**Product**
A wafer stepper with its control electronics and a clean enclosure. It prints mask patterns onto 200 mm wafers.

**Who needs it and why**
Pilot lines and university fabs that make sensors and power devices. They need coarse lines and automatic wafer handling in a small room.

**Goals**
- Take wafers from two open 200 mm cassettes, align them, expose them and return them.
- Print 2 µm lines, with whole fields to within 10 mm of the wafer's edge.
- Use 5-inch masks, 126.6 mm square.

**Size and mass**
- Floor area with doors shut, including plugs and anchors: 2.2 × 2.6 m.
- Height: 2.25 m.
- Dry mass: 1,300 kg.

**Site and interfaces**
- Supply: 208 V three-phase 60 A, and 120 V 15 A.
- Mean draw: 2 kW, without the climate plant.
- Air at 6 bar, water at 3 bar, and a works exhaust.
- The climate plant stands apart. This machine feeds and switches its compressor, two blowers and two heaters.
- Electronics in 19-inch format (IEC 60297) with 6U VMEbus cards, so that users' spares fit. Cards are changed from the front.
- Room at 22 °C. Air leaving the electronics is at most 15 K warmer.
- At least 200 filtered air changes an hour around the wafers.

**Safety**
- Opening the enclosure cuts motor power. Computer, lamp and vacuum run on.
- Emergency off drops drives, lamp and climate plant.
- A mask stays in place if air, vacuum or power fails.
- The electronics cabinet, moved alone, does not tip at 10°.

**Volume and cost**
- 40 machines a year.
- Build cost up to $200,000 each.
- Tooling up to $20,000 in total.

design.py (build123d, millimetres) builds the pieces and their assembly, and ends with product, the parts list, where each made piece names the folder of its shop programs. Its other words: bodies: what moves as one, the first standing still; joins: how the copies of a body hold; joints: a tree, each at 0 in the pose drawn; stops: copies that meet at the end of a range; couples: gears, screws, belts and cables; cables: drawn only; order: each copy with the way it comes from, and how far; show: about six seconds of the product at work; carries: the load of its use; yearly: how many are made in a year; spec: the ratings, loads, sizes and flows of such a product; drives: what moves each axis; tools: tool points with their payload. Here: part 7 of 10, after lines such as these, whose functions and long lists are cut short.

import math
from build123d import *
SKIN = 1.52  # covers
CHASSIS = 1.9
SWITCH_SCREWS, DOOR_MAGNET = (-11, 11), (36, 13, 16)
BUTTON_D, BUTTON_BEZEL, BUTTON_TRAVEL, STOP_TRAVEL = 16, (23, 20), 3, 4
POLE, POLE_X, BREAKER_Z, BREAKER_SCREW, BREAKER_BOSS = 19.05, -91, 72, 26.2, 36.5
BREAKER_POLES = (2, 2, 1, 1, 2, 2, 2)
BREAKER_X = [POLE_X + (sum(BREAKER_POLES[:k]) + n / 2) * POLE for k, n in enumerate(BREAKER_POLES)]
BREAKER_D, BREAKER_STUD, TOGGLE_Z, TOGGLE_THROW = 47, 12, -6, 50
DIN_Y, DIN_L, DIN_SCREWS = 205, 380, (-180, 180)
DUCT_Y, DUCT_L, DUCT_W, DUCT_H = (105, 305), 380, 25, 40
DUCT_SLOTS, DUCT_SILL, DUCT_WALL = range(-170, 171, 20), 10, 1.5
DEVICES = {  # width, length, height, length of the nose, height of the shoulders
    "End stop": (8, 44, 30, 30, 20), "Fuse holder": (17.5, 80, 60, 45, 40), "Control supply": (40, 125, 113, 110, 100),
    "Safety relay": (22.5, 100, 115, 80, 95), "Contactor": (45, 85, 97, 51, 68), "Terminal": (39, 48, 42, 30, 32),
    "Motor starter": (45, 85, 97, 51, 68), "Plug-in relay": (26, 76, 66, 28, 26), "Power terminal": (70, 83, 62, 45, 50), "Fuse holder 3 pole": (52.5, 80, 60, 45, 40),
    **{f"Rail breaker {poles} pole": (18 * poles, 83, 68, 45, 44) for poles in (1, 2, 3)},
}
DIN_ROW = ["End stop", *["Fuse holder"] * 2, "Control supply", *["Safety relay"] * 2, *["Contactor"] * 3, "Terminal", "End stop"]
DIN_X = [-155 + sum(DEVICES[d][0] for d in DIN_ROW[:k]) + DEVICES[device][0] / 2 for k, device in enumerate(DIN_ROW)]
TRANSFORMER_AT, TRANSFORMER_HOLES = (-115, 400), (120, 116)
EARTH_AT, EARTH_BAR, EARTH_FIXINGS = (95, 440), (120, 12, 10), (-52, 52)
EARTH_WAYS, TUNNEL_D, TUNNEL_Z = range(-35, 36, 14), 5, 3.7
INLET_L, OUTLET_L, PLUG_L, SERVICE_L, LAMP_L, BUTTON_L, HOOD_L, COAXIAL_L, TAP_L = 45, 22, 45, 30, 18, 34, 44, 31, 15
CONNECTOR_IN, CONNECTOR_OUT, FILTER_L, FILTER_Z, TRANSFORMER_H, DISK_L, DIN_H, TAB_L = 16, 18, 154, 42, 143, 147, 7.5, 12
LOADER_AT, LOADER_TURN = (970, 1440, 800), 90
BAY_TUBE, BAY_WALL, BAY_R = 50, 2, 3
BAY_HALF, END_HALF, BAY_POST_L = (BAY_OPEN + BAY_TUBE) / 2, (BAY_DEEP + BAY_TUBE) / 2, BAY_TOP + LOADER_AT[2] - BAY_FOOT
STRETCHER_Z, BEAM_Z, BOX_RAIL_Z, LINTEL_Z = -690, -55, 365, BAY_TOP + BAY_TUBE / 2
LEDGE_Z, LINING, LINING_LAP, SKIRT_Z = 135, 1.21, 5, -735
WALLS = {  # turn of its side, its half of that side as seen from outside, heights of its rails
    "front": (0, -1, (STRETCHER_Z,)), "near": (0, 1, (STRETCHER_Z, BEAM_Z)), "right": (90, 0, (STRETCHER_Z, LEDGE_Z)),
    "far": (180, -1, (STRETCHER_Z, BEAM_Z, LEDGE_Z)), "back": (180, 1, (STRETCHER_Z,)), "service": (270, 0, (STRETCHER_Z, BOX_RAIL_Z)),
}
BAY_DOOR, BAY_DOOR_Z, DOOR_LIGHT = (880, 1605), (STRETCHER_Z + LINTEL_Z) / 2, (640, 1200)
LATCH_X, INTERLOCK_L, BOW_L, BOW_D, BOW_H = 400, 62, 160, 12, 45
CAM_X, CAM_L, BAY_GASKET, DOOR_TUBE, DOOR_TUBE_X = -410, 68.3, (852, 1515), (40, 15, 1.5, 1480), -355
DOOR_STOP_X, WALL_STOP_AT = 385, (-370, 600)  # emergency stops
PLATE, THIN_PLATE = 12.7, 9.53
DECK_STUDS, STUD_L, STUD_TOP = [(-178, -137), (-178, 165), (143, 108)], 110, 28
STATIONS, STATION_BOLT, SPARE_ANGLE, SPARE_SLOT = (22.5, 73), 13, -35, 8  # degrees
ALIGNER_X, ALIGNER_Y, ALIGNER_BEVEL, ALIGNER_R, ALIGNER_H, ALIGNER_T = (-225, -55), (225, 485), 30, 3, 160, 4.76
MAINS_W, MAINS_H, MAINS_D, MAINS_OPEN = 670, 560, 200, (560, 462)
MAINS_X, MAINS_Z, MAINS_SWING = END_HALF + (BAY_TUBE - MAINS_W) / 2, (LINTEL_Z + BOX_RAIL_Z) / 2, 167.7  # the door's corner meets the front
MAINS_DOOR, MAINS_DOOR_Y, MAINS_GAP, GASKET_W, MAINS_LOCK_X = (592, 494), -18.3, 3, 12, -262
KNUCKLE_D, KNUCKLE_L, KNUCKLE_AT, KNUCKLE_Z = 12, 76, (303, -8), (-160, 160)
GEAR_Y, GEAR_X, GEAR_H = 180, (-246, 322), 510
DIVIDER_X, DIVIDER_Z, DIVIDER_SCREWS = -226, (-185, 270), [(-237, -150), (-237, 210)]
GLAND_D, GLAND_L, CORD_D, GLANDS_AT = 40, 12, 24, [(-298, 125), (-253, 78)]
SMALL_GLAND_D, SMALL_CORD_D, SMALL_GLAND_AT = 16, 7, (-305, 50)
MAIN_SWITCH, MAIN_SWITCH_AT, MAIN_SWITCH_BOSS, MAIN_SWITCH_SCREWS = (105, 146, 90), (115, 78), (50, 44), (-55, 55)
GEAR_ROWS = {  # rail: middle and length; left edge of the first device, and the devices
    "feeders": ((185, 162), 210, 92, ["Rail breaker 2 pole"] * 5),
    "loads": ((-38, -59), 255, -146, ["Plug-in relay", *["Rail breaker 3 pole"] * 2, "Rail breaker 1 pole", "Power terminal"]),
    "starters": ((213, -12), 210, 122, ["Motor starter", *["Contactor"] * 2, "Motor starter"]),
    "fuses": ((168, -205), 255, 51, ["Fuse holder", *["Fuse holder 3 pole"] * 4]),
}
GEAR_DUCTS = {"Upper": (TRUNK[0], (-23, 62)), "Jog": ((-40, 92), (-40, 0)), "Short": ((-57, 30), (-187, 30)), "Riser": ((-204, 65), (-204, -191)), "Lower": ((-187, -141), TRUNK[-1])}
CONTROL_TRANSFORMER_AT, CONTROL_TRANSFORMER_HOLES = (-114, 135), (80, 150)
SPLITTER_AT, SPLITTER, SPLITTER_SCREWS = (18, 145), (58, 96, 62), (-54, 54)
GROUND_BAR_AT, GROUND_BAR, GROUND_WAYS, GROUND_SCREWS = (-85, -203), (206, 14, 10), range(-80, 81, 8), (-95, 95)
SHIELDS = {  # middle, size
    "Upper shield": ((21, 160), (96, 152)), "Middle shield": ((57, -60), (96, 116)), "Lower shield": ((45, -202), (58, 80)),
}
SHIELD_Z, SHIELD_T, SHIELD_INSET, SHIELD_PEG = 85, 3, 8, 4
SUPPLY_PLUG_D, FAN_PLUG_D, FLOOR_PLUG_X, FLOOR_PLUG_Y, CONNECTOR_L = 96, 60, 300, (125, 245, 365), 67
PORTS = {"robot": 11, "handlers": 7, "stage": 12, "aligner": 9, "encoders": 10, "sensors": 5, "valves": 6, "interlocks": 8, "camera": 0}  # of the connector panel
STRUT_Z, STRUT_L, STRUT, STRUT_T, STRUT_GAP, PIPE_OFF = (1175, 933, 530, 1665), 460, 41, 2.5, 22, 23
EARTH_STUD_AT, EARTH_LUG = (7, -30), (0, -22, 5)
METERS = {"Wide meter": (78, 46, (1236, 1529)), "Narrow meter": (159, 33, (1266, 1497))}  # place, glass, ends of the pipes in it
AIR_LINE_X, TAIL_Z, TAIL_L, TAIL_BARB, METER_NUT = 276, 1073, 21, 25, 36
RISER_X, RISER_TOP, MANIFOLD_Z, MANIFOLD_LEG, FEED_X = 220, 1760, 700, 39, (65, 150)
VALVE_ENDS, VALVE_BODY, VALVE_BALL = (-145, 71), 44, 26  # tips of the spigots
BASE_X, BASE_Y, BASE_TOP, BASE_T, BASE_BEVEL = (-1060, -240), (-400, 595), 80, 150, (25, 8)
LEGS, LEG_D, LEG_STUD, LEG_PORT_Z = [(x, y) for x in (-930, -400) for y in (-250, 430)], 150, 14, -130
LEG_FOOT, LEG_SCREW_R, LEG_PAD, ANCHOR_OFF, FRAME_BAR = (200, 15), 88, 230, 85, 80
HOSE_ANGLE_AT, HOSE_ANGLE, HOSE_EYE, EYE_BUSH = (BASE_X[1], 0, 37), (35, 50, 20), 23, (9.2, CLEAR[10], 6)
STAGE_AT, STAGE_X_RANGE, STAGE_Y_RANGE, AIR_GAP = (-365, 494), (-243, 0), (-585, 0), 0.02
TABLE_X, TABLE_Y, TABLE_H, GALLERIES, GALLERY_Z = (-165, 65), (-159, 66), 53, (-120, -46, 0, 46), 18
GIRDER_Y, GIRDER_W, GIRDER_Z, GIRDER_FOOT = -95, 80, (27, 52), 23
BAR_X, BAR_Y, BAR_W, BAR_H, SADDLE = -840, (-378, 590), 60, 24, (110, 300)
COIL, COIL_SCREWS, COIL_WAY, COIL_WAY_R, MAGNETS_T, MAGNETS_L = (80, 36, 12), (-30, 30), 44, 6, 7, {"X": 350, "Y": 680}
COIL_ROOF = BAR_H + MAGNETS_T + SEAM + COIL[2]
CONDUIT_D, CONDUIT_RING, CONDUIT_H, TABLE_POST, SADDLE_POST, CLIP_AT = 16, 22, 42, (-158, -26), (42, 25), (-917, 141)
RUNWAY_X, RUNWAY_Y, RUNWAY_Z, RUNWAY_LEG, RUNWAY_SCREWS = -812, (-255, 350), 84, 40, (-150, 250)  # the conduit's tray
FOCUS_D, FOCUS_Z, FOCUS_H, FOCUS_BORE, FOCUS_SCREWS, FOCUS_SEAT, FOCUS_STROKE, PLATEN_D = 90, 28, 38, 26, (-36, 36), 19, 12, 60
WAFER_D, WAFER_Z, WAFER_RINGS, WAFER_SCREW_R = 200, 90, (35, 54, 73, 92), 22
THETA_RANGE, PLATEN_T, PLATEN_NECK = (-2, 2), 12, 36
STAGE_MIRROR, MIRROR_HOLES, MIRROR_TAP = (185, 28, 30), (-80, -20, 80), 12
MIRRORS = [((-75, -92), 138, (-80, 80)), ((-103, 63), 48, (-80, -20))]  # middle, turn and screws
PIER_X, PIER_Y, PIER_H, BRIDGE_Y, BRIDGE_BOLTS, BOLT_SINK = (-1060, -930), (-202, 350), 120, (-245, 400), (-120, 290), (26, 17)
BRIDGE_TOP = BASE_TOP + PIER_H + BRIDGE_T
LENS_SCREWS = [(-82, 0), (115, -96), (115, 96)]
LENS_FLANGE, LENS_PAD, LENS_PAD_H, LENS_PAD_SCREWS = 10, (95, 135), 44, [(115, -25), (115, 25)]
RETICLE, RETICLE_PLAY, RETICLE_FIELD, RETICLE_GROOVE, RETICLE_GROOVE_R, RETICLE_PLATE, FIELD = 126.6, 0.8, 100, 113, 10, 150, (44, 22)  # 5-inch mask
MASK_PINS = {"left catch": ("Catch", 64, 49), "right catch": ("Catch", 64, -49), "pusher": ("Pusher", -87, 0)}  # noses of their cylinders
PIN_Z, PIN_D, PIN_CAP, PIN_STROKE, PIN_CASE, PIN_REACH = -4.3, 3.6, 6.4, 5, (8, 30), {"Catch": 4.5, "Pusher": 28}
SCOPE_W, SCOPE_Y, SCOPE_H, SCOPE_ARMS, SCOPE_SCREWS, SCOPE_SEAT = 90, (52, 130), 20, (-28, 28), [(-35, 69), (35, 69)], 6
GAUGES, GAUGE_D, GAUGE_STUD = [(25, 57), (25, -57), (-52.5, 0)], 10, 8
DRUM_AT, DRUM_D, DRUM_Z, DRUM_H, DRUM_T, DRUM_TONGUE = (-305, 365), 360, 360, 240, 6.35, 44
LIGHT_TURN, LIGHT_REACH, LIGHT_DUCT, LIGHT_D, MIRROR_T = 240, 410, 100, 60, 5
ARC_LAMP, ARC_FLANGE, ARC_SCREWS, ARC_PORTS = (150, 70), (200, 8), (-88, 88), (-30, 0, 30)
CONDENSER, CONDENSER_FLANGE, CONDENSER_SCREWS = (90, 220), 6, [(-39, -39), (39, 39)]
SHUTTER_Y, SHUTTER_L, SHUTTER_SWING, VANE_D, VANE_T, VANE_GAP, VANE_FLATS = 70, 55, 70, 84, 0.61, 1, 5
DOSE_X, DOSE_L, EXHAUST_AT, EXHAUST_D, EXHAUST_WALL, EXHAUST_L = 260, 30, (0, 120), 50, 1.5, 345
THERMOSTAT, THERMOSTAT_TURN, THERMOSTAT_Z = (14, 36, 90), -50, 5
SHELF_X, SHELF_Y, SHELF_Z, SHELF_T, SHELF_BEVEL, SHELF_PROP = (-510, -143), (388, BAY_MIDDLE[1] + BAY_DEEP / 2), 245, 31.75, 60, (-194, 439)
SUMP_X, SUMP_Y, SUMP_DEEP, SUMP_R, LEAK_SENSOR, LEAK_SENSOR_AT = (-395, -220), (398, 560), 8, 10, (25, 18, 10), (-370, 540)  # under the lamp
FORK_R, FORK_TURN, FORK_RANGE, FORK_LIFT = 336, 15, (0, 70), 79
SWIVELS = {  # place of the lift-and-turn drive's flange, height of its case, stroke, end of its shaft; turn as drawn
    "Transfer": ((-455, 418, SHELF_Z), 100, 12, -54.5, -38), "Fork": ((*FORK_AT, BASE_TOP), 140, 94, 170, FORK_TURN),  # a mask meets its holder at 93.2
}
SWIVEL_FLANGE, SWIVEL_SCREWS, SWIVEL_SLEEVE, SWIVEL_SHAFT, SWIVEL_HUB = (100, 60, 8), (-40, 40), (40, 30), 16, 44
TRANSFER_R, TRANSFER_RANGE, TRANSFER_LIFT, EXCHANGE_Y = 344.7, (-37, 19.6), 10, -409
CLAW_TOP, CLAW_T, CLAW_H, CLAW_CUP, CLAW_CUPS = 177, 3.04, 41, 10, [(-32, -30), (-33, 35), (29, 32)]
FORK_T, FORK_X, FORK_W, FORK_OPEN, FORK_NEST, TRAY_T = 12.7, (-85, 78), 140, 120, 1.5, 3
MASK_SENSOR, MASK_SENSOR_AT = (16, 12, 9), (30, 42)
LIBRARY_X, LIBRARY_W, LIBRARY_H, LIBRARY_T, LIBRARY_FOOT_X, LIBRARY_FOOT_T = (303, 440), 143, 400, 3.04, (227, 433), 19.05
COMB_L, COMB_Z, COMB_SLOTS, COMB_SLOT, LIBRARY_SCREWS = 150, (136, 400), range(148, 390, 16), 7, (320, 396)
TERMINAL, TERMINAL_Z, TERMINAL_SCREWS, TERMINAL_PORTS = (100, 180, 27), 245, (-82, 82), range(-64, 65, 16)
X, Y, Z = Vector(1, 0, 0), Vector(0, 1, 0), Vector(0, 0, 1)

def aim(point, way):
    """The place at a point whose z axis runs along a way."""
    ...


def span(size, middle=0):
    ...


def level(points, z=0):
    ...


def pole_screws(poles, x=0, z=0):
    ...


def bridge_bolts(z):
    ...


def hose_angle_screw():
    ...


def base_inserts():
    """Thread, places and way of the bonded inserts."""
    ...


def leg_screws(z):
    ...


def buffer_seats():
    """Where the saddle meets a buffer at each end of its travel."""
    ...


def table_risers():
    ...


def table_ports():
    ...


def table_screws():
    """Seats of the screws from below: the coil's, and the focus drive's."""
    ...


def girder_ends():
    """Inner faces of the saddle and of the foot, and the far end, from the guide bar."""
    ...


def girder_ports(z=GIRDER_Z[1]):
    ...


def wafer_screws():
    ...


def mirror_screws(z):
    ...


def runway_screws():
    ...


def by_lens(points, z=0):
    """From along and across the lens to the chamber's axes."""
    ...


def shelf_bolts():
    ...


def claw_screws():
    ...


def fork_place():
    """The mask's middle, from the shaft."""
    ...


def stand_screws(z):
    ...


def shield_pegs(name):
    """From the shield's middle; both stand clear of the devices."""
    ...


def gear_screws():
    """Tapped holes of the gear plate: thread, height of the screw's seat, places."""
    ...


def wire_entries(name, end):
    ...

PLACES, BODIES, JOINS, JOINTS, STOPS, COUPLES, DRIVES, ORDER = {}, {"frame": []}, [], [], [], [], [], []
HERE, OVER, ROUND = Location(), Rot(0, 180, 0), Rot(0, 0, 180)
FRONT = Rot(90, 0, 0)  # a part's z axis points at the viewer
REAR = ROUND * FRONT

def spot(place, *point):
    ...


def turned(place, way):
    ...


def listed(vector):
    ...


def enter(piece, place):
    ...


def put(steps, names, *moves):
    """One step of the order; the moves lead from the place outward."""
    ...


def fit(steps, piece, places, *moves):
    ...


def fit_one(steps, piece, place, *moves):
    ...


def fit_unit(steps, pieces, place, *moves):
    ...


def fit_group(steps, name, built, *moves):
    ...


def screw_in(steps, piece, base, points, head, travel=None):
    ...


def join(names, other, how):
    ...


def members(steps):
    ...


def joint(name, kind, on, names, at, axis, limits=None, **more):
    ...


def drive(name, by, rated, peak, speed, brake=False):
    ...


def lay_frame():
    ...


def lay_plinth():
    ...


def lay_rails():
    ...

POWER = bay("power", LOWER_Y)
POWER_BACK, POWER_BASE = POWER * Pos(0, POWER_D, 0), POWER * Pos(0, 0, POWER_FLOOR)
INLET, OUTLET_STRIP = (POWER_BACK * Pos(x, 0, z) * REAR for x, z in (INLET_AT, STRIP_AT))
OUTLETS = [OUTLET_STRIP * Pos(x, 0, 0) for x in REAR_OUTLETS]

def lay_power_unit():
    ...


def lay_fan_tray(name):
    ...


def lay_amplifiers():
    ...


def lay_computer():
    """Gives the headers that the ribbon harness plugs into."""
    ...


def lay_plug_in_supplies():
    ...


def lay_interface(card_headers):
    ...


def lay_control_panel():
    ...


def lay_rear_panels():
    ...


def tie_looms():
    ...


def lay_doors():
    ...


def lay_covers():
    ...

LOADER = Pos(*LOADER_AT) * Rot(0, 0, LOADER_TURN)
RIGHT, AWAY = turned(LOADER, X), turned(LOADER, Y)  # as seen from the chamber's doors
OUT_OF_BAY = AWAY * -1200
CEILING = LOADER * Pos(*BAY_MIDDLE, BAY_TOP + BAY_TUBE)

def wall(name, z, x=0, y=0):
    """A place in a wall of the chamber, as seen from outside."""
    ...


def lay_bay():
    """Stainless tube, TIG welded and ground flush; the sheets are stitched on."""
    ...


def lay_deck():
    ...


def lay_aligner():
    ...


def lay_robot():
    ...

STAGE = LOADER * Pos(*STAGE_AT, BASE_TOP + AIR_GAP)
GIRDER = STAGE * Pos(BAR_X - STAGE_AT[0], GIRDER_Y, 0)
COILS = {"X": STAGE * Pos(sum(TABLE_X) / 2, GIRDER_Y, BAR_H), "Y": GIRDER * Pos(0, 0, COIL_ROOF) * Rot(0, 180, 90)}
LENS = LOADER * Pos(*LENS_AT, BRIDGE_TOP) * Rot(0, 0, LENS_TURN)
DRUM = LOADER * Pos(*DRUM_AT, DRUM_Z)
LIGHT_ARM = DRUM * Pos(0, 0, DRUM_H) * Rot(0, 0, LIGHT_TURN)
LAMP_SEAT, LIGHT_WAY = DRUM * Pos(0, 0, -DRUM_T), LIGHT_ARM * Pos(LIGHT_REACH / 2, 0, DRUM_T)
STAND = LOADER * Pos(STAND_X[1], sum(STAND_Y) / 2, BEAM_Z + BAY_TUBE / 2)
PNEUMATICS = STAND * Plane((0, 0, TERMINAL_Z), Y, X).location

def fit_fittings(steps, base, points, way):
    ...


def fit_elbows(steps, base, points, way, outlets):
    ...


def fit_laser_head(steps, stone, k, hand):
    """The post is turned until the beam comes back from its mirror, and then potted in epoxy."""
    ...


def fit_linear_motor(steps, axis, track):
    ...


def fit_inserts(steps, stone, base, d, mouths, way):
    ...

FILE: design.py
def lay_stage(steps, granite):
    bar, top, built = LOADER * Pos(BAR_X, 0, BASE_TOP), STAGE * Pos(0, 0, WAFER_Z), []
    guide = fit_one(steps, "Guide bar", bar, Z * 30)
    buffers = fit(steps, "Stage buffer", [bar * Pos(*seat) for seat in buffer_seats()], Z * 20)
    y_magnets, y_coil = fit_linear_motor(steps, "Y", bar * Pos(0, sum(BAR_Y) / 2, BAR_H) * Rot(0, 0, 90))
    join([granite, y_magnets, *buffers], guide, "glue")  # epoxy
    table = fit_one(built, "Stage table", STAGE)
    join([fit_one(built, "Wafer post", STAGE * Pos(0, 0, FOCUS_Z), Z * 40)], table, "press")
    case, sleeve, platen = put(built, [enter("Focus case", STAGE * Pos(0, 0, FOCUS_Z)), *(enter(piece, top * Pos(0, 0, -PLATE)) for piece in ("Focus sleeve", "Focus platen"))], Z * 80)
    x_magnets, _ = fit_linear_motor(built, "X", COILS["X"] * Pos(sum(STAGE_X_RANGE) / 2, 0, COIL_ROOF - BAR_H) * OVER)
    screw_in(built, "Drive screw", STAGE, sum(table_screws(), []), -Z, 40)
    fit_elbows(built, STAGE, table_ports(), -Y, [Z] * len(GALLERIES))
    screw_in(built, "Set screw", STAGE, table_risers(), Z, 20)  # plugs, with thread sealant
    fit_group(steps, "table", built, Z * 60)
    riding, built = [name for name in members(built) if name not in (sleeve, platen, x_magnets)], []
    girder = fit_one(built, "Stage girder", GIRDER)
    bumpers = [fit_one(built, "Stage bumper", GIRDER * aim((x, 0, BAR_H / 2), way), Z * -30) for x, way in zip(girder_ends(), (X, -X))]
    fit_elbows(built, GIRDER, girder_ports(), Z, [Y if y < 0 else -Y for _, y, _ in girder_ports()])
    fit_one(built, "Conduit post", GIRDER * Pos(*SADDLE_POST, GIRDER_Z[1]), Z * 20)
    fit_group(steps, "girder", built, Z * 120)
    join([*bumpers, x_magnets], girder, "glue")
    crossing = [*members(built), x_magnets, y_coil, *screw_in(steps, "Drive screw", GIRDER, [(0, y, GIRDER_Z[1]) for y in COIL_SCREWS], Z)]
    riding += fit(steps, "Stage mirror", [STAGE * Pos(*at, TABLE_H) * Rot(0, 0, turn) for at, turn, _ in MIRRORS], Z * 60)
    riding += screw_in(steps, "Sensor screw", STAGE, mirror_screws(TABLE_H + STAGE_MIRROR[2]), Z)
    riding += fit(steps, "Conduit post", [STAGE * Pos(*TABLE_POST, TABLE_H)], Z * 60)
    turning = [platen, fit_one(steps, "Wafer chuck", top, Z * 30), *screw_in(steps, "Rib screw", top, wafer_screws(), Z)]
    turning += fit_fittings(steps, top, [(-WAFER_D / 2, 0, -PLATE / 2)], -X)
    # Both slides float on air, and their weight and the table's vacuum hold them down. The saddle's jets bear a speeding-up of 3 m/s2.
    joint("stage y", "slide", "frame", crossing, GIRDER.position, AWAY, list(STAGE_Y_RANGE), lifts_off=True)
    joint("stage x", "slide", "stage y", riding, COILS["X"].position, RIGHT, list(STAGE_X_RANGE), lifts_off=True)
    joint("focus", "slide", "stage x", [sleeve], STAGE.position, Z, [0, FOCUS_STROKE])
    joint("theta", "hinge", "focus", turning, STAGE.position, Z, list(THETA_RANGE))
    for name, limits, fixed, moving in (("stage y", STAGE_Y_RANGE, buffers, girder), ("stage x", STAGE_X_RANGE, bumpers, table), ("focus", (0, FOCUS_STROKE), [case] * 2, sleeve)):
        STOPS.extend({"joint": name, "at": at, "between": [moving, stop]} for at, stop in zip(limits, fixed))
    drive("focus", (case, sleeve), 60, 150, 30, brake=True)
    drive("theta", (sleeve, platen), 0.3, 0.8, 10)


def fit_swivel(steps, name, limits, raised):
    """A lift-and-turn drive; gives the place of its shaft's end, and the list of what turns with it."""
    at, _, stroke, end, turn = SWIVELS[name]
    place, lift, swing = LOADER * Pos(*at), f"{name.lower()} lift", f"{name.lower()} swing"
    parts = [enter(f"{name} case", place), enter(f"{name} sleeve", place), enter(f"{name} shaft", place * Rot(0, 0, turn))]
    case, sleeve, shaft = put(steps, parts, Z * 70)
    screw_in(steps, "Mounting screw", place, [(x, 0, SWIVEL_FLANGE[2]) for x in SWIVEL_SCREWS], Z)
    joint(lift, "slide", "frame", [sleeve], place.position, Z, [0, stroke])
    joint(swing, "hinge", lift, [shaft], place.position, Z, list(limits), after={lift: raised})
    STOPS.extend({"joint": lift, "at": limit, "between": [sleeve, case]} for limit in (0, stroke))
    drive(lift, (case, sleeve), 80, 200, 100, brake=True)
    drive(swing, (sleeve, shaft), 2, 5, 120)
    return place * Pos(0, 0, end) * Rot(0, 0, turn), BODIES[swing]


def lock_hub(steps, hub, thick):
    return screw_in(steps, "Set screw", hub, [(-4 - SWIVEL_SHAFT / 2, 0, thick / 2)], -X, 20)


def lay_bridge(steps):
    base, top, built = LOADER * Pos(0, 0, BASE_TOP), LOADER * Pos(0, 0, BRIDGE_TOP), []
    pier = fit_one(built, "Pier", base)
    fit_inserts(built, pier, base, 6, runway_screws(), -X)
    tray = fit_one(built, "Conduit tray", base, RIGHT * 30)
    screw_in(built, "Rack screw", base * Pos(CHASSIS, 0, 0), runway_screws(), X)
    join([fit_one(built, "Conduit clip", base * Pos(*CLIP_AT, RUNWAY_Z), Z * 60)], tray, "glue")  # self-adhesive
    fit_group(steps, "pier", built, Z * 130)
    built = []
    bridge = fit_one(built, "Bridge", top)
    fit_inserts(built, bridge, top, 6, by_lens(LENS_SCREWS), -Z)
    fit_laser_head(built, bridge, 0, OVER)
    fit_group(steps, "bridge", built, Z * 80)
    screw_in(steps, "Bridge bolt", LOADER, bridge_bolts(BRIDGE_TOP - BOLT_SINK[1]), Z, 260)
    built = []
    fit_one(built, "Projection lens", LENS)
    fit(built, "Height gauge", [LENS * Pos(*at) for at in GAUGES], Z * -20)
    fit_group(steps, "lens", built, Z * 130)
    screw_in(steps, "Flange screw", LENS, level(LENS_SCREWS, LENS_FLANGE), Z)

def lay_reticle_holder(steps):
    """Springs hold the three pins under the mask, so it stays when air or current fails."""
    holder, built = LENS * Pos(0, 0, LENS_PAD_H), []
    fit_one(built, "Reticle holder", holder)
    for name, (kind, x, y) in MASK_PINS.items():
        place = holder * aim((x, y, PIN_Z), X * -x)
        back = turned(place, -Z)
        case, rod = fit_unit(built, ["Pin cylinder", f"{kind} rod"], place, back * 50)
        joint(name, "slide", "frame", [rod], place.position, back, [0, PIN_STROKE])
        STOPS.extend({"joint": name, "at": at, "between": [rod, case]} for at in (0, PIN_STROKE))
        drive(name, (case, rod), 3, 7, 100)
    fit_group(steps, "reticle holder", built, Z * 30)
    screw_in(steps, "Post screw", holder, level(LENS_PAD_SCREWS, PLATE), Z)
    fit_fittings(steps, holder, [(-RETICLE_GROOVE / 2, 0, PLATE)], Z)
    fit_one(steps, "Alignment microscope", holder * Pos(0, 0, PLATE), Z * 40)
    screw_in(steps, "Drive screw", holder, level(SCOPE_SCREWS, PLATE + SCOPE_SEAT), Z)


def lay_exposure_unit():
    """Built on its granite outside, and carried by four lifting pins through the left door onto the legs."""
    floor, steps = LOADER * Pos(0, 0, -LOADER_AT[2]), []
    fit_one(steps, "Floor frame", floor)
    legs = fit(steps, "Isolator leg", [LOADER * Pos(*at, BASE_TOP - BASE_T) for at in LEGS], Z * 30)
    screw_in(steps, "Post screw", floor, [Vector(at) + seat for at in LEGS for seat in leg_screws(PLATE + LEG_FOOT[1])], Z)
    fit_group(ORDER, "stand", steps, Z * 160, RIGHT * -170, OUT_OF_BAY)
    steps, angle = [], LOADER * Pos(*HOSE_ANGLE_AT)
    granite = fit_one(steps, "Granite base", LOADER * Pos(0, 0, BASE_TOP))
    for leg in legs:
        join([granite], leg, "rests")  # the pistons' spigots locate it
    for inserts in base_inserts():
        fit_inserts(steps, granite, LOADER * Pos(0, 0, BASE_TOP), *inserts)
    fit_laser_head(steps, granite, 1, HERE)
    lay_stage(steps, granite)
    lay_bridge(steps)
    lay_reticle_holder(steps)
    end, swinging = fit_swivel(steps, "Fork", FORK_RANGE, FORK_LIFT)
    fit_group(ORDER, "exposure unit", steps, Z * (LEG_STUD + 1), RIGHT * -170, OUT_OF_BAY)
    eye = fit_one(ORDER, "Hose angle", angle, RIGHT * 5, Z * 300)
    join([fit_one(ORDER, "Eye bush", angle * aim((HOSE_EYE, (LIBRARY_T - EYE_BUSH[2]) / 2, 0), Y), AWAY * -10, Z * 300)], eye, "glue")
    screw_in(ORDER, "Mounting screw", LOADER, [hose_angle_screw() + X * LIBRARY_T], X)
    steps, hub = [], end * Pos(0, 0, -FORK_T)
    fork = fit_one(steps, "Reticle fork", hub)
    tray = fit_one(steps, "Fork tray", hub * fork_place(), Z * -20)
    join([fork, fit_one(steps, "Mask sensor", hub * fork_place() * Pos(*MASK_SENSOR_AT), Z * 30)], tray, "glue")  # acrylic foam tape
    fit_group(ORDER, "reticle fork", steps, Z * 120)
    swinging += members(steps) + lock_hub(ORDER, hub, FORK_T)


def lay_transfer():
    steps, shelf = [], LOADER * Pos(0, 0, SHELF_Z)
    plate = fit_one(steps, "Shelf", shelf)
    join([fit_one(steps, "Leak sensor", shelf * Pos(*LEAK_SENSOR_AT, -SUMP_DEEP), Z * 20)], plate, "glue")  # self-adhesive
    hub, swinging = fit_swivel(steps, "Transfer", TRANSFER_RANGE, TRANSFER_LIFT)
    place = hub * Pos(TRANSFER_R, 0, spot(LOADER, 0, 0, CLAW_TOP - CLAW_T).Z - hub.position.Z)
    swinging += [fit_one(steps, "Transfer arm", hub, Z * -20), *lock_hub(steps, hub, THIN_PLATE)]
    claw, foil = fit_one(steps, "Wafer claw", place, Z * -50), fit_one(steps, "Claw foil", place, Z * -15)
    join([foil], claw, "glue")  # self-adhesive
    swinging += [claw, foil, *screw_in(steps, "Drive screw", place, claw_screws(), X)]
    fit_one(steps, "Deck stud", LOADER * Pos(*SHELF_PROP, ALIGNER_H + ALIGNER_T + STUD_L), Z * 90)
    fit_group(ORDER, "transfer", steps, AWAY * -10, RIGHT * -300, OUT_OF_BAY)
    screw_in(ORDER, "Post screw", shelf * Pos(0, BAY_WALL, 0), shelf_bolts(), Y, 100)
    fit_one(ORDER, "Foot nut", shelf * Pos(*SHELF_PROP), Z * 40)


def lay_lamp_drum():
    steps = []
    floor = fit_one(steps, "Drum floor", LAMP_SEAT)
    drum, lid = fit_one(steps, "Lamp drum", DRUM, Z * 30), fit_one(steps, "Drum lid", DRUM * Pos(0, 0, DRUM_H), Z * 30)
    join([floor, lid], drum, "weld")
    join([fit_one(steps, "Light duct", LIGHT_WAY, Z * 30), fit_one(steps, "Exhaust tube", DRUM * Pos(*EXHAUST_AT, DRUM_H + DRUM_T), Z * 30)], lid, "weld")
    fit_group(ORDER, "lamp drum", steps, AWAY * -10, Z * 600)
    join([floor, lid], "Shelf post-1", "weld")


def lay_illuminator():
    """The light rises through the drum and past the shutter, crosses in the duct, and comes down on the mask."""
    shutter, condenser = LIGHT_ARM * Plane((0, SHUTTER_Y, DRUM_T), -Y, -Z).location, LIGHT_ARM * Pos(LIGHT_REACH, 0, 0)
    motor, shaft = fit_unit(ORDER, ["Shutter motor", "Shutter shaft"], shutter, Z * 30)
    over_robot = AWAY * -130, RIGHT * 330, OUT_OF_BAY  # lamp and vane are changed through the loader's door
    vane = shutter * Pos(0, 0, DRUM_T + VANE_GAP)
    turning = [shaft, fit_one(ORDER, "Shutter vane", vane, Z * -10, turned(vane, X) * 19, Z * -DRUM_H, *over_robot)]
    turning += fit(ORDER, "Chassis screw", [vane * Pos(0, 0, VANE_T)], Z * -(DRUM_H + 20), *over_robot)
    fit_one(ORDER, "Dose sensor", LIGHT_ARM * Pos(DOSE_X, 0, 0), Z * -40)
    for hand in (HERE, ROUND):
        glass = LIGHT_WAY * hand * Pos(LIGHT_REACH / 2, 0, LIGHT_DUCT / 2) * Rot(0, 45, 0)
        join([fit_one(ORDER, "Fold mirror", glass, turned(glass, Z) * 20)], "Light duct-1", "glue")  # black silicone, which also seals the corners
    fit_one(ORDER, "Condenser", condenser, Z * -2, RIGHT * -100, OUT_OF_BAY)
    fit(ORDER, "Drive screw", [condenser * aim(at, -Z) for at in level(CONDENSER_SCREWS, -CONDENSER_FLANGE)], Z * -20, turned(condenser, (60, -60, 0)), OUT_OF_BAY)
    fit_one(ORDER, "Arc lamp", LAMP_SEAT, Z * -72, *over_robot)
    fit(ORDER, "Mounting screw", [LAMP_SEAT * aim((x, 0, -ARC_FLANGE[1]), -Z) for x in ARC_SCREWS], Z * -25, *over_robot)
    guard = DRUM * Pos(0, 0, THERMOSTAT_Z) * Rot(0, 0, THERMOSTAT_TURN)
    join([fit_one(ORDER, "Thermostat", guard, turned(guard, X) * 20)], "Lamp drum-1", "glue")
    joint("shutter", "hinge", "frame", turning, shutter.position, Z, [0, SHUTTER_SWING])
    drive("shutter", (motor, shaft), 0.05, 0.15, 1800)


def lay_library():
    """The operator takes a mask from here, and lays it on the fork."""
    base, steps = LOADER * Rot(0, 0, SPARE_ANGLE) * Pos(0, 0, THIN_PLATE), []
    fit_one(steps, "Library case", base)
    for side, facing in ((1, FRONT), (-1, REAR)):
        fit_one(steps, "Library comb", base * Pos(sum(LIBRARY_SCREWS) / 2, side * (LIBRARY_W / 2 - LIBRARY_T), sum(COMB_Z) / 2) * facing, Z * 280)
        screw_in(steps, "Earth screw", base, [(x, side * LIBRARY_W / 2, sum(COMB_Z) / 2) for x in LIBRARY_SCREWS], Y * side)
    fit_group(ORDER, "library", steps, Z * 30)
    for side in (-1, 1):
        screw_in(ORDER, "Cover screw", base, [(x, side * LIBRARY_W / 2, LIBRARY_FOOT_T / 2) for x in LIBRARY_SCREWS], Y * side)


def lay_valve_stand():
    join(fit(ORDER, "Rivet nut", [STAND * aim(at, -Z) for at in stand_screws(0)], Z * 30), "Inner beam-1", "crimp")
    fit_one(ORDER, "Valve stand", STAND, Z * 30)
    screw_in(ORDER, "Mounting screw", STAND, stand_screws(LIBRARY_T), Z)
    fit_one(ORDER, "Valve terminal", PNEUMATICS, RIGHT * 30)
    screw_in(ORDER, "Axle screw", PNEUMATICS, [(0, y, TERMINAL[2]) for y in TERMINAL_SCREWS], Z)


BAY_DOORS = (("front", "stage", "Bay post-1"), ("near", "loader", "Bay post-3"))


def door_knuckles(name):
    x = WALLS[name][1] * (KNUCKLE_AT[0] + (BAY_DOOR[0] - MAINS_DOOR[0]) / 2)
    return [wall(name, BAY_DOOR_Z + z, x, KNUCKLE_AT[1] - BAY_TUBE / 2) for z in span(DOOR_LIGHT[1])]


def lay_hinge_pins():
    for name, _, post in BAY_DOORS:
        join(fit(ORDER, "Hinge pin", door_knuckles(name), AWAY * -20), post, "weld")


def lay_wall_stop():
    fit_emergency_stop(ORDER, "back", "frame", wall("back", WALL_STOP_AT[1], WALL_STOP_AT[0], -BAY_TUBE / 2 - LINING) * FRONT, LINING, AWAY * -40, Z * 600)


def fit_emergency_stop(steps, name, on, place, sheet, *way_out):
    """Gives its head."""
    out = turned(place, Z)
    body, head = fit_unit(steps, ["Emergency stop body", "Emergency stop head"], place, out * 45)
    fit_one(steps, "Button nut", place * aim((0, 0, -sheet), -Z), out * -40, *way_out)
    joint(f"{name} emergency off", "slide", on, [head], place.position, -out, [0, STOP_TRAVEL], holds_by=[head, body])
    return head


def close_bay():
    roof = fit_one(ORDER, "Bay roof", CEILING, Z * 80)
    join(["Door lintel-1", "Bay lintel-1", "End lintel-1", "End lintel-2"], roof, "glue")  # sealing tape
    join([fit_one(ORDER, "Filter unit", CEILING * Pos(0, 0, SKIN), Z * 30)], roof, "glue")  # bedded in silicone
    for name, side, post in BAY_DOORS:
        hand, base, knuckles, steps = WALLS[name][1], wall(name, BAY_DOOR_Z, y=-BAY_TUBE / 2), door_knuckles(name), []
        leaf, latch, pan = f"{side} door", f"{side} latch", base * Rot(0, 90 - 90 * hand, 0)  # one pan serves both hands
        corner, lock = base * Pos(-hand * LATCH_X, 0, LINTEL_Z - BAY_DOOR_Z), pan * Pos(CAM_X, MAINS_DOOR_Y, 0) * FRONT
        fit_one(ORDER, "Interlock", corner * REAR, AWAY * 70)
        door = fit_one(steps, "Bay door", pan)
        sockets = fit(steps, "Hinge socket", [place * (HERE if hand > 0 else ROUND) for place in knuckles], RIGHT * hand * 20)
        stile = fit_one(steps, "Door stile", pan * Pos(DOOR_TUBE_X, MAINS_DOOR_Y + SKIN + DOOR_TUBE[1] / 2, 0), AWAY * 30)
        join([*sockets, stile, fit_one(steps, "Bow handle", base * Pos(-hand * LATCH_X, MAINS_DOOR_Y, BOW_L) * FRONT, AWAY * -20)], door, "weld")
        magnet = fit_one(steps, "Door magnet", corner * Pos(0, MAINS_DOOR_Y + SKIN + DOOR_MAGNET[1] / 2, -DOOR_MAGNET[2] / 2), AWAY * 30)
        gasket = fit_one(steps, "Bay gasket", base, AWAY * 30)
        join([magnet, gasket, fit_one(steps, "Door pane", base * Pos(0, MAINS_DOOR_Y + SKIN, 0) * REAR, AWAY * 30)], door, "glue")
        barrel = fit_one(steps, "Latch barrel", lock, AWAY * -90)
        fit_one(steps, "Lock nut", lock * aim((0, 0, -SKIN), -Z), AWAY * 90)
        joint(leaf, "hinge", "frame", [], knuckles[0].position, Z * hand, [0, MAINS_SWING], after={latch: 90}, holds_by="hand", lifts_off=True)
        head = fit_emergency_stop(steps, side, leaf, pan * Pos(DOOR_STOP_X, MAINS_DOOR_Y, 0) * FRONT, SKIN)
        BODIES[leaf] += [piece for piece in members(steps) if piece != head]
        fit_group(ORDER, leaf, steps, Z * 30)
        ORDER[-1]["turn"] = {"at": listed(knuckles[0].position), "axis": listed(Z * hand), "angle": 90}  # hung on its pins while open
        knob = fit_one(ORDER, "Latch knob", lock, AWAY * -100)
        ORDER[-1].update(turn={"at": listed(lock.position), "axis": listed(-AWAY), "angle": 90}, aside=dict.fromkeys(members(steps), listed(AWAY * -MAINS_D)))  # unlatched, with the door open
        joint(latch, "hinge", leaf, [knob], lock.position, -AWAY, [0, 90], holds_by=[knob, barrel])
        STOPS.extend({"joint": leaf, "at": at, "between": [piece, post]} for at, piece in ((0, gasket), (MAINS_SWING, door)))


SERVICES = wall("service", -LOADER_AT[2], -END_HALF - BAY_TUBE / 2, -BAY_TUBE / 2 - LINING)
PIPES = SERVICES * Pos(0, -STRUT - PIPE_OFF, 0)


def fit_valve(steps, name, place, way):
    body, handle = fit_unit(steps, ["Water valve", "Valve handle"], place, way * 30)
    joint(name, "hinge", "frame", [handle], place.position, Y, [0, 90], holds_by=[handle, body])
    return body


def clip_on(name, steps, *seats):
    """A cemented run of pipe snaps into its clips; each seat is the clip's piece, its place, its strut's number and what it holds."""
    clips = [fit_one(ORDER, piece, PIPES * Pos(x, 0, STRUT_Z[k - 1]), Y * -30) for piece, x, k, _ in seats]
    fit_group(ORDER, name, steps, Y * -60)
    for clip, (_, _, k, pipe) in zip(clips, seats):
        join([f"Strut-{k}", pipe], clip, "snap")


def lay_pipework():
    join(fit(ORDER, "Strut", [SERVICES * Pos(0, 0, z) for z in STRUT_Z], Y * -30), "Service wall-1", "weld")  # plug welds
    join([fit_one(ORDER, "Earth stud", SERVICES * Pos(*EARTH_STUD_AT, STRUT_Z[1] + STRUT / 2), Y * -40)], "Strut-2", "weld")
    for (meter, (x, _, (low, high))), load in zip(METERS.items(), ("coil", "lamp")):
        steps, line = [], PIPES * Pos(x, 0, 0)
        pipe = fit_one(steps, f"{meter} pipe", line * Pos(0, 0, TAIL_Z))
        glass = fit_one(steps, meter, line * Pos(0, 0, low), Z * 30)
        join([glass, fit_one(steps, "Hose tail", line * Pos(0, 0, TAIL_Z), Z * -30)], pipe, "glue")
        valve = fit_valve(steps, f"{load} return", line * Pos(0, 0, high + VALVE_ENDS[1]) * OVER, Z)
        join([valve], glass, "glue")
        clip_on(f"{load} return line", steps, ("Pipe clip", x, 1, pipe), ("Pipe clip", x, 4, valve))
    steps, line = [], PIPES * Pos(AIR_LINE_X, 0, TAIL_Z)
    pipe = fit_one(steps, "Air pipe", line)
    join([fit_one(steps, "Air tail", line, Z * -30)], pipe, "glue")
    clip_on("air line", steps, *(("Pipe clip", AIR_LINE_X, k, pipe) for k in (1, 4)))
    steps, seats, (outlet, inlet) = [], [], VALVE_ENDS
    manifold = fit_one(steps, "Manifold", PIPES * Pos(RISER_X, 0, MANIFOLD_Z))
    riser = fit_one(steps, "Riser pipe", PIPES * Pos(RISER_X, 0, MANIFOLD_Z + MANIFOLD_LEG), Z * 30)
    join([riser], manifold, "glue")
    for x, load in zip(FEED_X, ("coil", "lamp")):
        place = PIPES * Pos(x, 0, MANIFOLD_Z - MANIFOLD_LEG - inlet)
        valve = fit_valve(steps, f"{load} feed", place, -Z)
        join([manifold, fit_one(steps, "Hose tail", place * Pos(0, 0, outlet), Z * -30)], valve, "glue")
        seats.append(("Pipe clip", x, 3, valve))
    clip_on("feed line", steps, *seats, *(("Riser clip", RISER_X, k, riser) for k in (1, 2)))


BOX = wall("service", MAINS_Z, MAINS_X, -BAY_TUBE / 2 - MAINS_D)
GEAR = BOX * Pos(0, GEAR_Y, 0) * FRONT
ISOLATOR = BOX * Plane((SKIN - MAINS_W / 2, *MAIN_SWITCH_AT), -Y, -X).location
MAINS_EARTH = BOX * Pos(MAINS_OPEN[0] / 2 - 40, MAINS_DOOR_Y + SKIN, 40 - MAINS_OPEN[1] / 2) * REAR
ENTRIES = [BOX * aim((*at, end * MAINS_H / 2), Z * end) for end in (1, -1) for at in GLANDS_AT[::end]]  # supply, 120 V, rack, climate plant
FAN_ENTRY, BOND_ENTRY = (BOX * aim((*SMALL_GLAND_AT, end * MAINS_H / 2), Z * end) for end in (1, -1))
GEAR_X_AT = {row: [left + sum(DEVICES[d][0] for d in devices[:k]) + DEVICES[device][0] / 2 for k, device in enumerate(devices)] for row, (_, _, left, devices) in GEAR_ROWS.items()}


def lay_mains_shell():
    steps, out = [], turned(BOX, -Y)
    shell = fit_one(steps, "Mains shell", BOX)
    ends = fit(steps, "Mains end", [BOX * Pos(0, 0, z) for z in (MAINS_H / 2 - SKIN, -MAINS_H / 2)], out * 220)
    join([*ends, fit_one(steps, "Gear plate", GEAR, out * 220)], shell, "weld")
    join([*ends, shell], fit_one(steps, "Mains front", BOX, out * 30), "weld")
    fit_group(ORDER, "mains box", steps, out * 50)
    join(["Bay post-1", "End lintel-2", "End rail-4"], shell, "weld")
    for gland, place in zip(["Gland"] * len(ENTRIES) + ["Small gland"] * 2, (*ENTRIES, FAN_ENTRY, BOND_ENTRY)):
        fit_one(ORDER, gland, place, turned(place, Z) * 30)
        fit_one(ORDER, f"{gland} nut", place * aim((0, 0, -SKIN), -Z), turned(place, Z) * -80, turned(BOX, X) * 60, out * 220)
    case, toggle = fit_unit(ORDER, ["Main switch", "Main toggle"], ISOLATOR, turned(BOX, X) * 120, out * 220)
    screw_in(ORDER, "Cover screw", ISOLATOR, [(0, y, SKIN) for y in MAIN_SWITCH_SCREWS], Z)
    joint("main switch", "hinge", "frame", [toggle], spot(ISOLATOR, 0, 0, TOGGLE_Z), turned(ISOLATOR, X), [0, TOGGLE_THROW], holds_by=[toggle, case])


def fit_gear(piece, at, z=0, lift=20):
    """Comes in through the opening, and moves out behind its rim."""
    inward = turned(GEAR, (-math.copysign(50, at[0]), -math.copysign(50, at[1]), 0))
    return fit_one(ORDER, piece, GEAR * Pos(*at, z), turned(GEAR, Z) * lift, inward, turned(GEAR, Z) * 220)


def lay_mains_gear():
    out, rails = turned(GEAR, Z), {}
    fit_one(ORDER, "Divider", BOX, turned(BOX, (20, 0, -45)), out * 220)
    for row, (at, length, _, _) in GEAR_ROWS.items():
        rails[row] = fit_gear(f"Gear rail {length}", at)
    for piece, at in (("Control transformer", CONTROL_TRANSFORMER_AT), ("Splitter", SPLITTER_AT), ("Ground bar", GROUND_BAR_AT)):
        fit_one(ORDER, piece, GEAR * Pos(*at), out * 220)
    for screw, (_, seat, points) in gear_screws().items():
        screw_in(ORDER, screw, GEAR, level(points, seat), Z)
    screw_in(ORDER, "Chassis screw", GEAR, level(DIVIDER_SCREWS, SKIN), Z)
    for row in ("starters", "fuses", "feeders", "loads"):
        (_, y), _, _, devices = GEAR_ROWS[row]
        for device, x in [*zip(devices, GEAR_X_AT[row])][::-1]:
            aside = turned(GEAR, (-30 * (x > MAINS_OPEN[0] / 2 - 30), 20 * (row == "fuses"), 10))
            join([fit_one(ORDER, device, GEAR * Pos(x, y, DIN_H), out * 10, aside, out * 220)], rails[row], "snap")
    for name, ends in GEAR_DUCTS.items():
        path = out * 115, turned(GEAR, X) * -30 * (max(x for x, _ in ends) > 0) + out, out * 100
        duct = fit_one(ORDER, f"{name} duct", GEAR, *path)
        join([duct], "Gear plate-1", "glue")  # self-adhesive
    for name, (at, _) in SHIELDS.items():
        posts = fit(ORDER, "Shield post", [GEAR * Pos(*at) * Pos(*peg) for peg in shield_pegs(name)], out * 80, Z * -math.copysign(20, at[1]), out * 140)
        join(posts, "Gear plate-1", "snap")
        join(posts, fit_gear(name, at, SHIELD_Z, 60), "snap")


def lay_mains_door():
    out, steps, lock = turned(BOX, -Y), [], BOX * Pos(MAINS_LOCK_X, MAINS_DOOR_Y, 0) * FRONT
    knuckles = [BOX * Pos(*KNUCKLE_AT, z) for z in KNUCKLE_Z]
    join(fit(ORDER, "Hinge pin", knuckles, out * 20), "Mains front-1", "weld")
    gasket = fit_one(ORDER, "Door gasket", BOX, out * 20)
    join([gasket], "Mains front-1", "glue")  # self-adhesive
    door = fit_one(steps, "Mains door", BOX)
    join([*fit(steps, "Hinge socket", knuckles, turned(BOX, X) * 20), fit_one(steps, "Earth tab", MAINS_EARTH, out * -30)], door, "weld")
    barrel = fit_one(steps, "Rear lock barrel", lock, out * 40)
    fit_one(steps, "Lock nut", lock * aim((0, 0, -SKIN), -Z), out * -30)
    fit_group(ORDER, "mains door", steps, Z * 30)
    ORDER[-1]["turn"] = {"at": listed(knuckles[0].position), "axis": listed(Z), "angle": 90}  # hung on its pins while open
    turning = fit_unit(ORDER, ["Rear lock plug"], lock, out * 50)
    ORDER[-1].update(turn={"at": listed(lock.position), "axis": listed(out), "angle": 90}, aside=dict.fromkeys(members(steps), listed(out * MAINS_D)))  # unlocked, with the door open
    joint("mains door", "hinge", "frame", members(steps), knuckles[0].position, Z, [0, MAINS_SWING], after={"mains lock": 90}, holds_by="hand", lifts_off=True)
    joint("mains lock", "hinge", "mains door", turning, lock.position, out, [0, 90], holds_by=[turning[0], barrel])
    STOPS.extend({"joint": "mains door", "at": at, "between": [door, other]} for at, other in ((0, gasket), (MAINS_SWING, "Mains front-1")))


FLOOR_PLUGS = [wall("service", d / 2 - LOADER_AT[2], FLOOR_PLUG_X, -y) * aim((0, 0, 0), X) for y, d in zip(FLOOR_PLUG_Y, (SUPPLY_PLUG_D, FAN_PLUG_D, SUPPLY_PLUG_D))]


def fit_plug(k):
    socket = PLACES["Circular connector"][k]
    join([fit_one(ORDER, "Circular plug", socket, turned(socket, Z) * 30)], f"Circular connector-{k + 1}", "press")


def lay_rack_plugs():
    for port in PORTS.values():
        fit_plug(1 + port)
    join([fit_one(ORDER, "Cord connector", INLET, Y * 300)], "Mains inlet-1", "press")


def lay_bay_plugs():
    fit_plug(len(PLACES["Circular connector"]) - 1)
    fit_one(ORDER, "Supply plug", FLOOR_PLUGS[2], Z * 50)
    fit_one(ORDER, "Fan plug", FLOOR_PLUGS[1], Z * 50)
    fit_one(ORDER, "Plant coupler", FLOOR_PLUGS[0], Z * 50)


lay_frame()
lay_plinth()
lay_rails()
lay_power_unit()
lay_fan_tray("lower fans")
lay_amplifiers()
lay_fan_tray("upper fans")
ribbon_headers = lay_computer()
lay_plug_in_supplies()
lay_control_panel()
lay_interface(ribbon_headers)
lay_rear_panels()
lay_rack_plugs()
tie_looms()
lay_doors()
lay_covers()
lay_bay()
lay_mains_shell()
lay_lamp_drum()
lay_hinge_pins()
lay_pipework()
lay_mains_gear()
lay_mains_door()
lay_wall_stop()
lay_deck()
lay_robot()
lay_aligner()
lay_transfer()
lay_exposure_unit()
lay_illuminator()
lay_library()
lay_valve_stand()
close_bay()
lay_bay_plugs()


# ---------------------------------------------------------------- Wiring
# Mains box, 208 V three-phase 60 A: plug, gland, main switch, splitter, and from there the breakers on the rails.
#   Feeder 1: control transformer, 24 V, then a fuse and the relay that the rack's safety relay switches by its cord's pilots, to the four coils,
#   and by two pilots of the plant's 16-way coupler to the compressor's contactor.
#   Feeders 2 to 5, 10 A each: a starter or contactor and fuses, to the coupler of the climate plant's two blowers and two heaters.
#   Three-pole breakers, 30 A each: the rack's cord, and by the power terminal the plant's compressor.
#   A second feed, 120 V 15 A, passes the one-pole breaker to the fan filter unit. All cords, the door and the pipework end on the earth bar.
# Rack, 208 V three-phase 30 A: inlet, main breaker, filter, two contactors in series, terminal block, front breakers.
#   Breaker 1: transformer, 120 V 8 A, for breaker 3 (service outlet) and breaker 4 (outlet 1, both plug-in supplies).
#   Breaker 2: outlets 2 and 3, the 5 V and 24 V supplies. Breaker 5: the guards' contactor, outlet 4, the 36 V supply.
#   Breakers 6 and 7: outlet 5, the arc lamp's supply (2 A), and a spare. A green lamp hangs on each of breakers 2 to 7.
# Control, 24 V 5 A, fused ahead of the contactors, with two safety relays:
#   Emergency off: the four mushroom buttons, stop, rear door switch, and the lamp's thermostat, low-flow contact and leak sensor, in series.
#     Start resets it. Its relay feeds both main contactors, the amber lamp and the pilots.
#   Guards: both door switches and both sash switches. Their relay drops the third contactor and the amplifiers' enable line:
#     brakes and shutter close by their springs, and computer, lamp, vacuum and climate plant run on. Motors on resets it.
# 5 V 60 A: computer backplane, and by a 2 A fuse the disk. 24 V 14.6 A: by a 2 A fuse each fan tray, and by 10 A the input and output cards,
#   each of which fuses its field lines at 2 A.
# 36 V 9.7 A: both amplifier backplanes. 2 x 12 V 4 A: the bus and the disk. 2 x 15 V 2 A: the interferometers' laser unit.
# Earth: inlet to the power unit's bar and chassis; a strap to the frame's bar, and from there one each to base ring, rear door, sides and roof.
# Reset, motors on and motors off are inputs of the computer. Motors, encoders, camera, console, network,
#   valves and interlocks end at the connector panel.
# Chamber, nine plugs on that panel; every servo has 36 V, up to 3 A, from an amplifier of its own, and its encoder in the same cable.
#   Behind the panel, branches take the encoders' lines and the 24 V lines off the four servo connectors. The axis cards
#   count stage x and y, focus, theta, shutter and chuck; the timing card counts the robot's three, the transfer's two and the fork's two.
#   The stage homes and travels by its motors' scales; under the lens, the laser unit hands the count over to its two beams.
#   Robot: lift (with brake), turn and reach servos; its vacuum valve and mapper, 24 V. Handlers: lift and swing of transfer and fork.
#   Stage: x, y, focus and theta. Aligner: its chuck (with edge sensor and vacuum valve), and the shutter. Camera: the microscope.
#   Encoders: three height gauges and the dose sensor. Sensors: two cassettes and the fork's mask. Valves: the valve terminal. All 24 V.
#   Interlocks: the chamber's share of both safety loops.
# Air, 6 bar from the works' pipe to the valve terminal: the four isolator legs, the mask's three pins, and the 19 jets of the air bearings, 55 l/min.
# Vacuum, from the terminal's ejector: robot, prealigner, the table's preload, wafer post, wafer chuck, claw and reticle holder.
# Cooling water, 3 bar: riser, manifold and a feed valve each to the filter unit's coil and the lamp's jacket; back through a meter and a valve each.

CABLES = []
PHASES = ("black plastic", "red plastic", "blue plastic")
EARTHED, CONTROLLED, SHEATH, CORD = "#3f9b35 plastic", "#27408b plastic", "#77756d plastic", "black rubber"
HOSE, CREAM_HOSE = "#6f6650 plastic", "#e3dcc0 plastic"
FORE, AFT = DUCT_Y


def cable(d, finish, run, bend=5, loops=False):
    """A run through corner points, each rounded over some diameters; a body's name among them carries those that follow, and loops lie free between bodies."""
    body, points, through = "frame", [], []
    for item in run:
        if isinstance(item, str):
            body = item
        elif not points or (Vector(item) - points[-1][1]).length > 0.1:
            points.append((body, Vector(item)))
    for k, ((on, a), (to, b)) in enumerate(zip(points, points[1:])):
        way, long = (b - a).normalized(), (b - a).length
        first, final = k == 0, k == len(points) - 2
        marks = [bend * d * (not first), long - bend * d * (not final)]
        if marks[1] - marks[0] < d:
            marks = [0] if first else [long] if final else [long / 2]
        if on == to or not loops:
            through += [[on if mark < long / 2 else to, listed(a + way * mark), listed(way)] for mark in marks]
    CABLES.append({"d": d, "finish": finish, "through": through})


def lead(place, point, *moves):
    """A terminal, and the first corners of the wire that leaves it."""
    points = [Vector(point)]
    for move in moves:
        points.append(points[-1] + move)
    return [spot(place, *p) for p in points]


def ducted(d, finish, *ends):
    """A wire in the power unit; each end is its duct and its lead, and goes in by the nearest slot."""
    lane, halves, slot = len(CABLES), [], None
    across, high = min(3, 7 - d) * (lane % 5 - 2), POWER_BASE.position.Z + DUCT_SILL + 4 * (1 + lane // 5 % 6)
    for duct, points in ends:
        (x, y, z), middle = points[-1], POWER_BASE.position.Y + duct
        slot, beside = min((at for at in DUCT_SLOTS if at != slot), key=lambda at: abs(at - x)), middle + math.copysign(DUCT_W / 2 + 11, y - middle)
        way_down = [(slot, beside, z)] if z > high + 6 * d else []
        halves.append([*(p for p in points if abs(p.Y - beside) > 3 * d), *way_down, (slot, beside, high), (slot, middle + across, high)])
        if ends[0][0] != ends[1][0]:
            halves[-1].append((across - DUCT_L / 2 - 16, middle + across, high))
    cable(d, finish, halves[0] + halves[1][::-1], 3)


def device_end(name, count, duct, way=0):
    k, end = DIN_ROW.index(name) + count, 1 if duct == AFT else -1
    return duct, lead(POWER_BASE * Pos(DIN_X[k], DIN_Y - end, DIN_H), wire_entries(name, end)[way], Y * end * 16)


def breaker_end(breaker, pole, feed):
    x, z = pole_screws(BREAKER_POLES[breaker - 1], BREAKER_X[breaker - 1], BREAKER_Z)[2 * pole + feed]
    return FORE, lead(POWER, (x, BREAKER_D + BREAKER_STUD, z))


def outlet_end(outlet, pin):
    return AFT, lead(OUTLETS[outlet - 1], (7 * (pin - 1), 0, -OUTLET_L))


def transformer_end(pin):
    return AFT, lead(POWER_BASE * Pos(*TRANSFORMER_AT), (20 * pin - 30, 0, TRANSFORMER_H), Z * 20)


def tunnel(bar, way, *moves):
    return lead(bar, (EARTH_WAYS[way], 0, TUNNEL_Z), *moves)


def earth_end(way):
    return AFT, tunnel(POWER_BASE * Pos(*EARTH_AT), way, Y * -20, Z * 75)
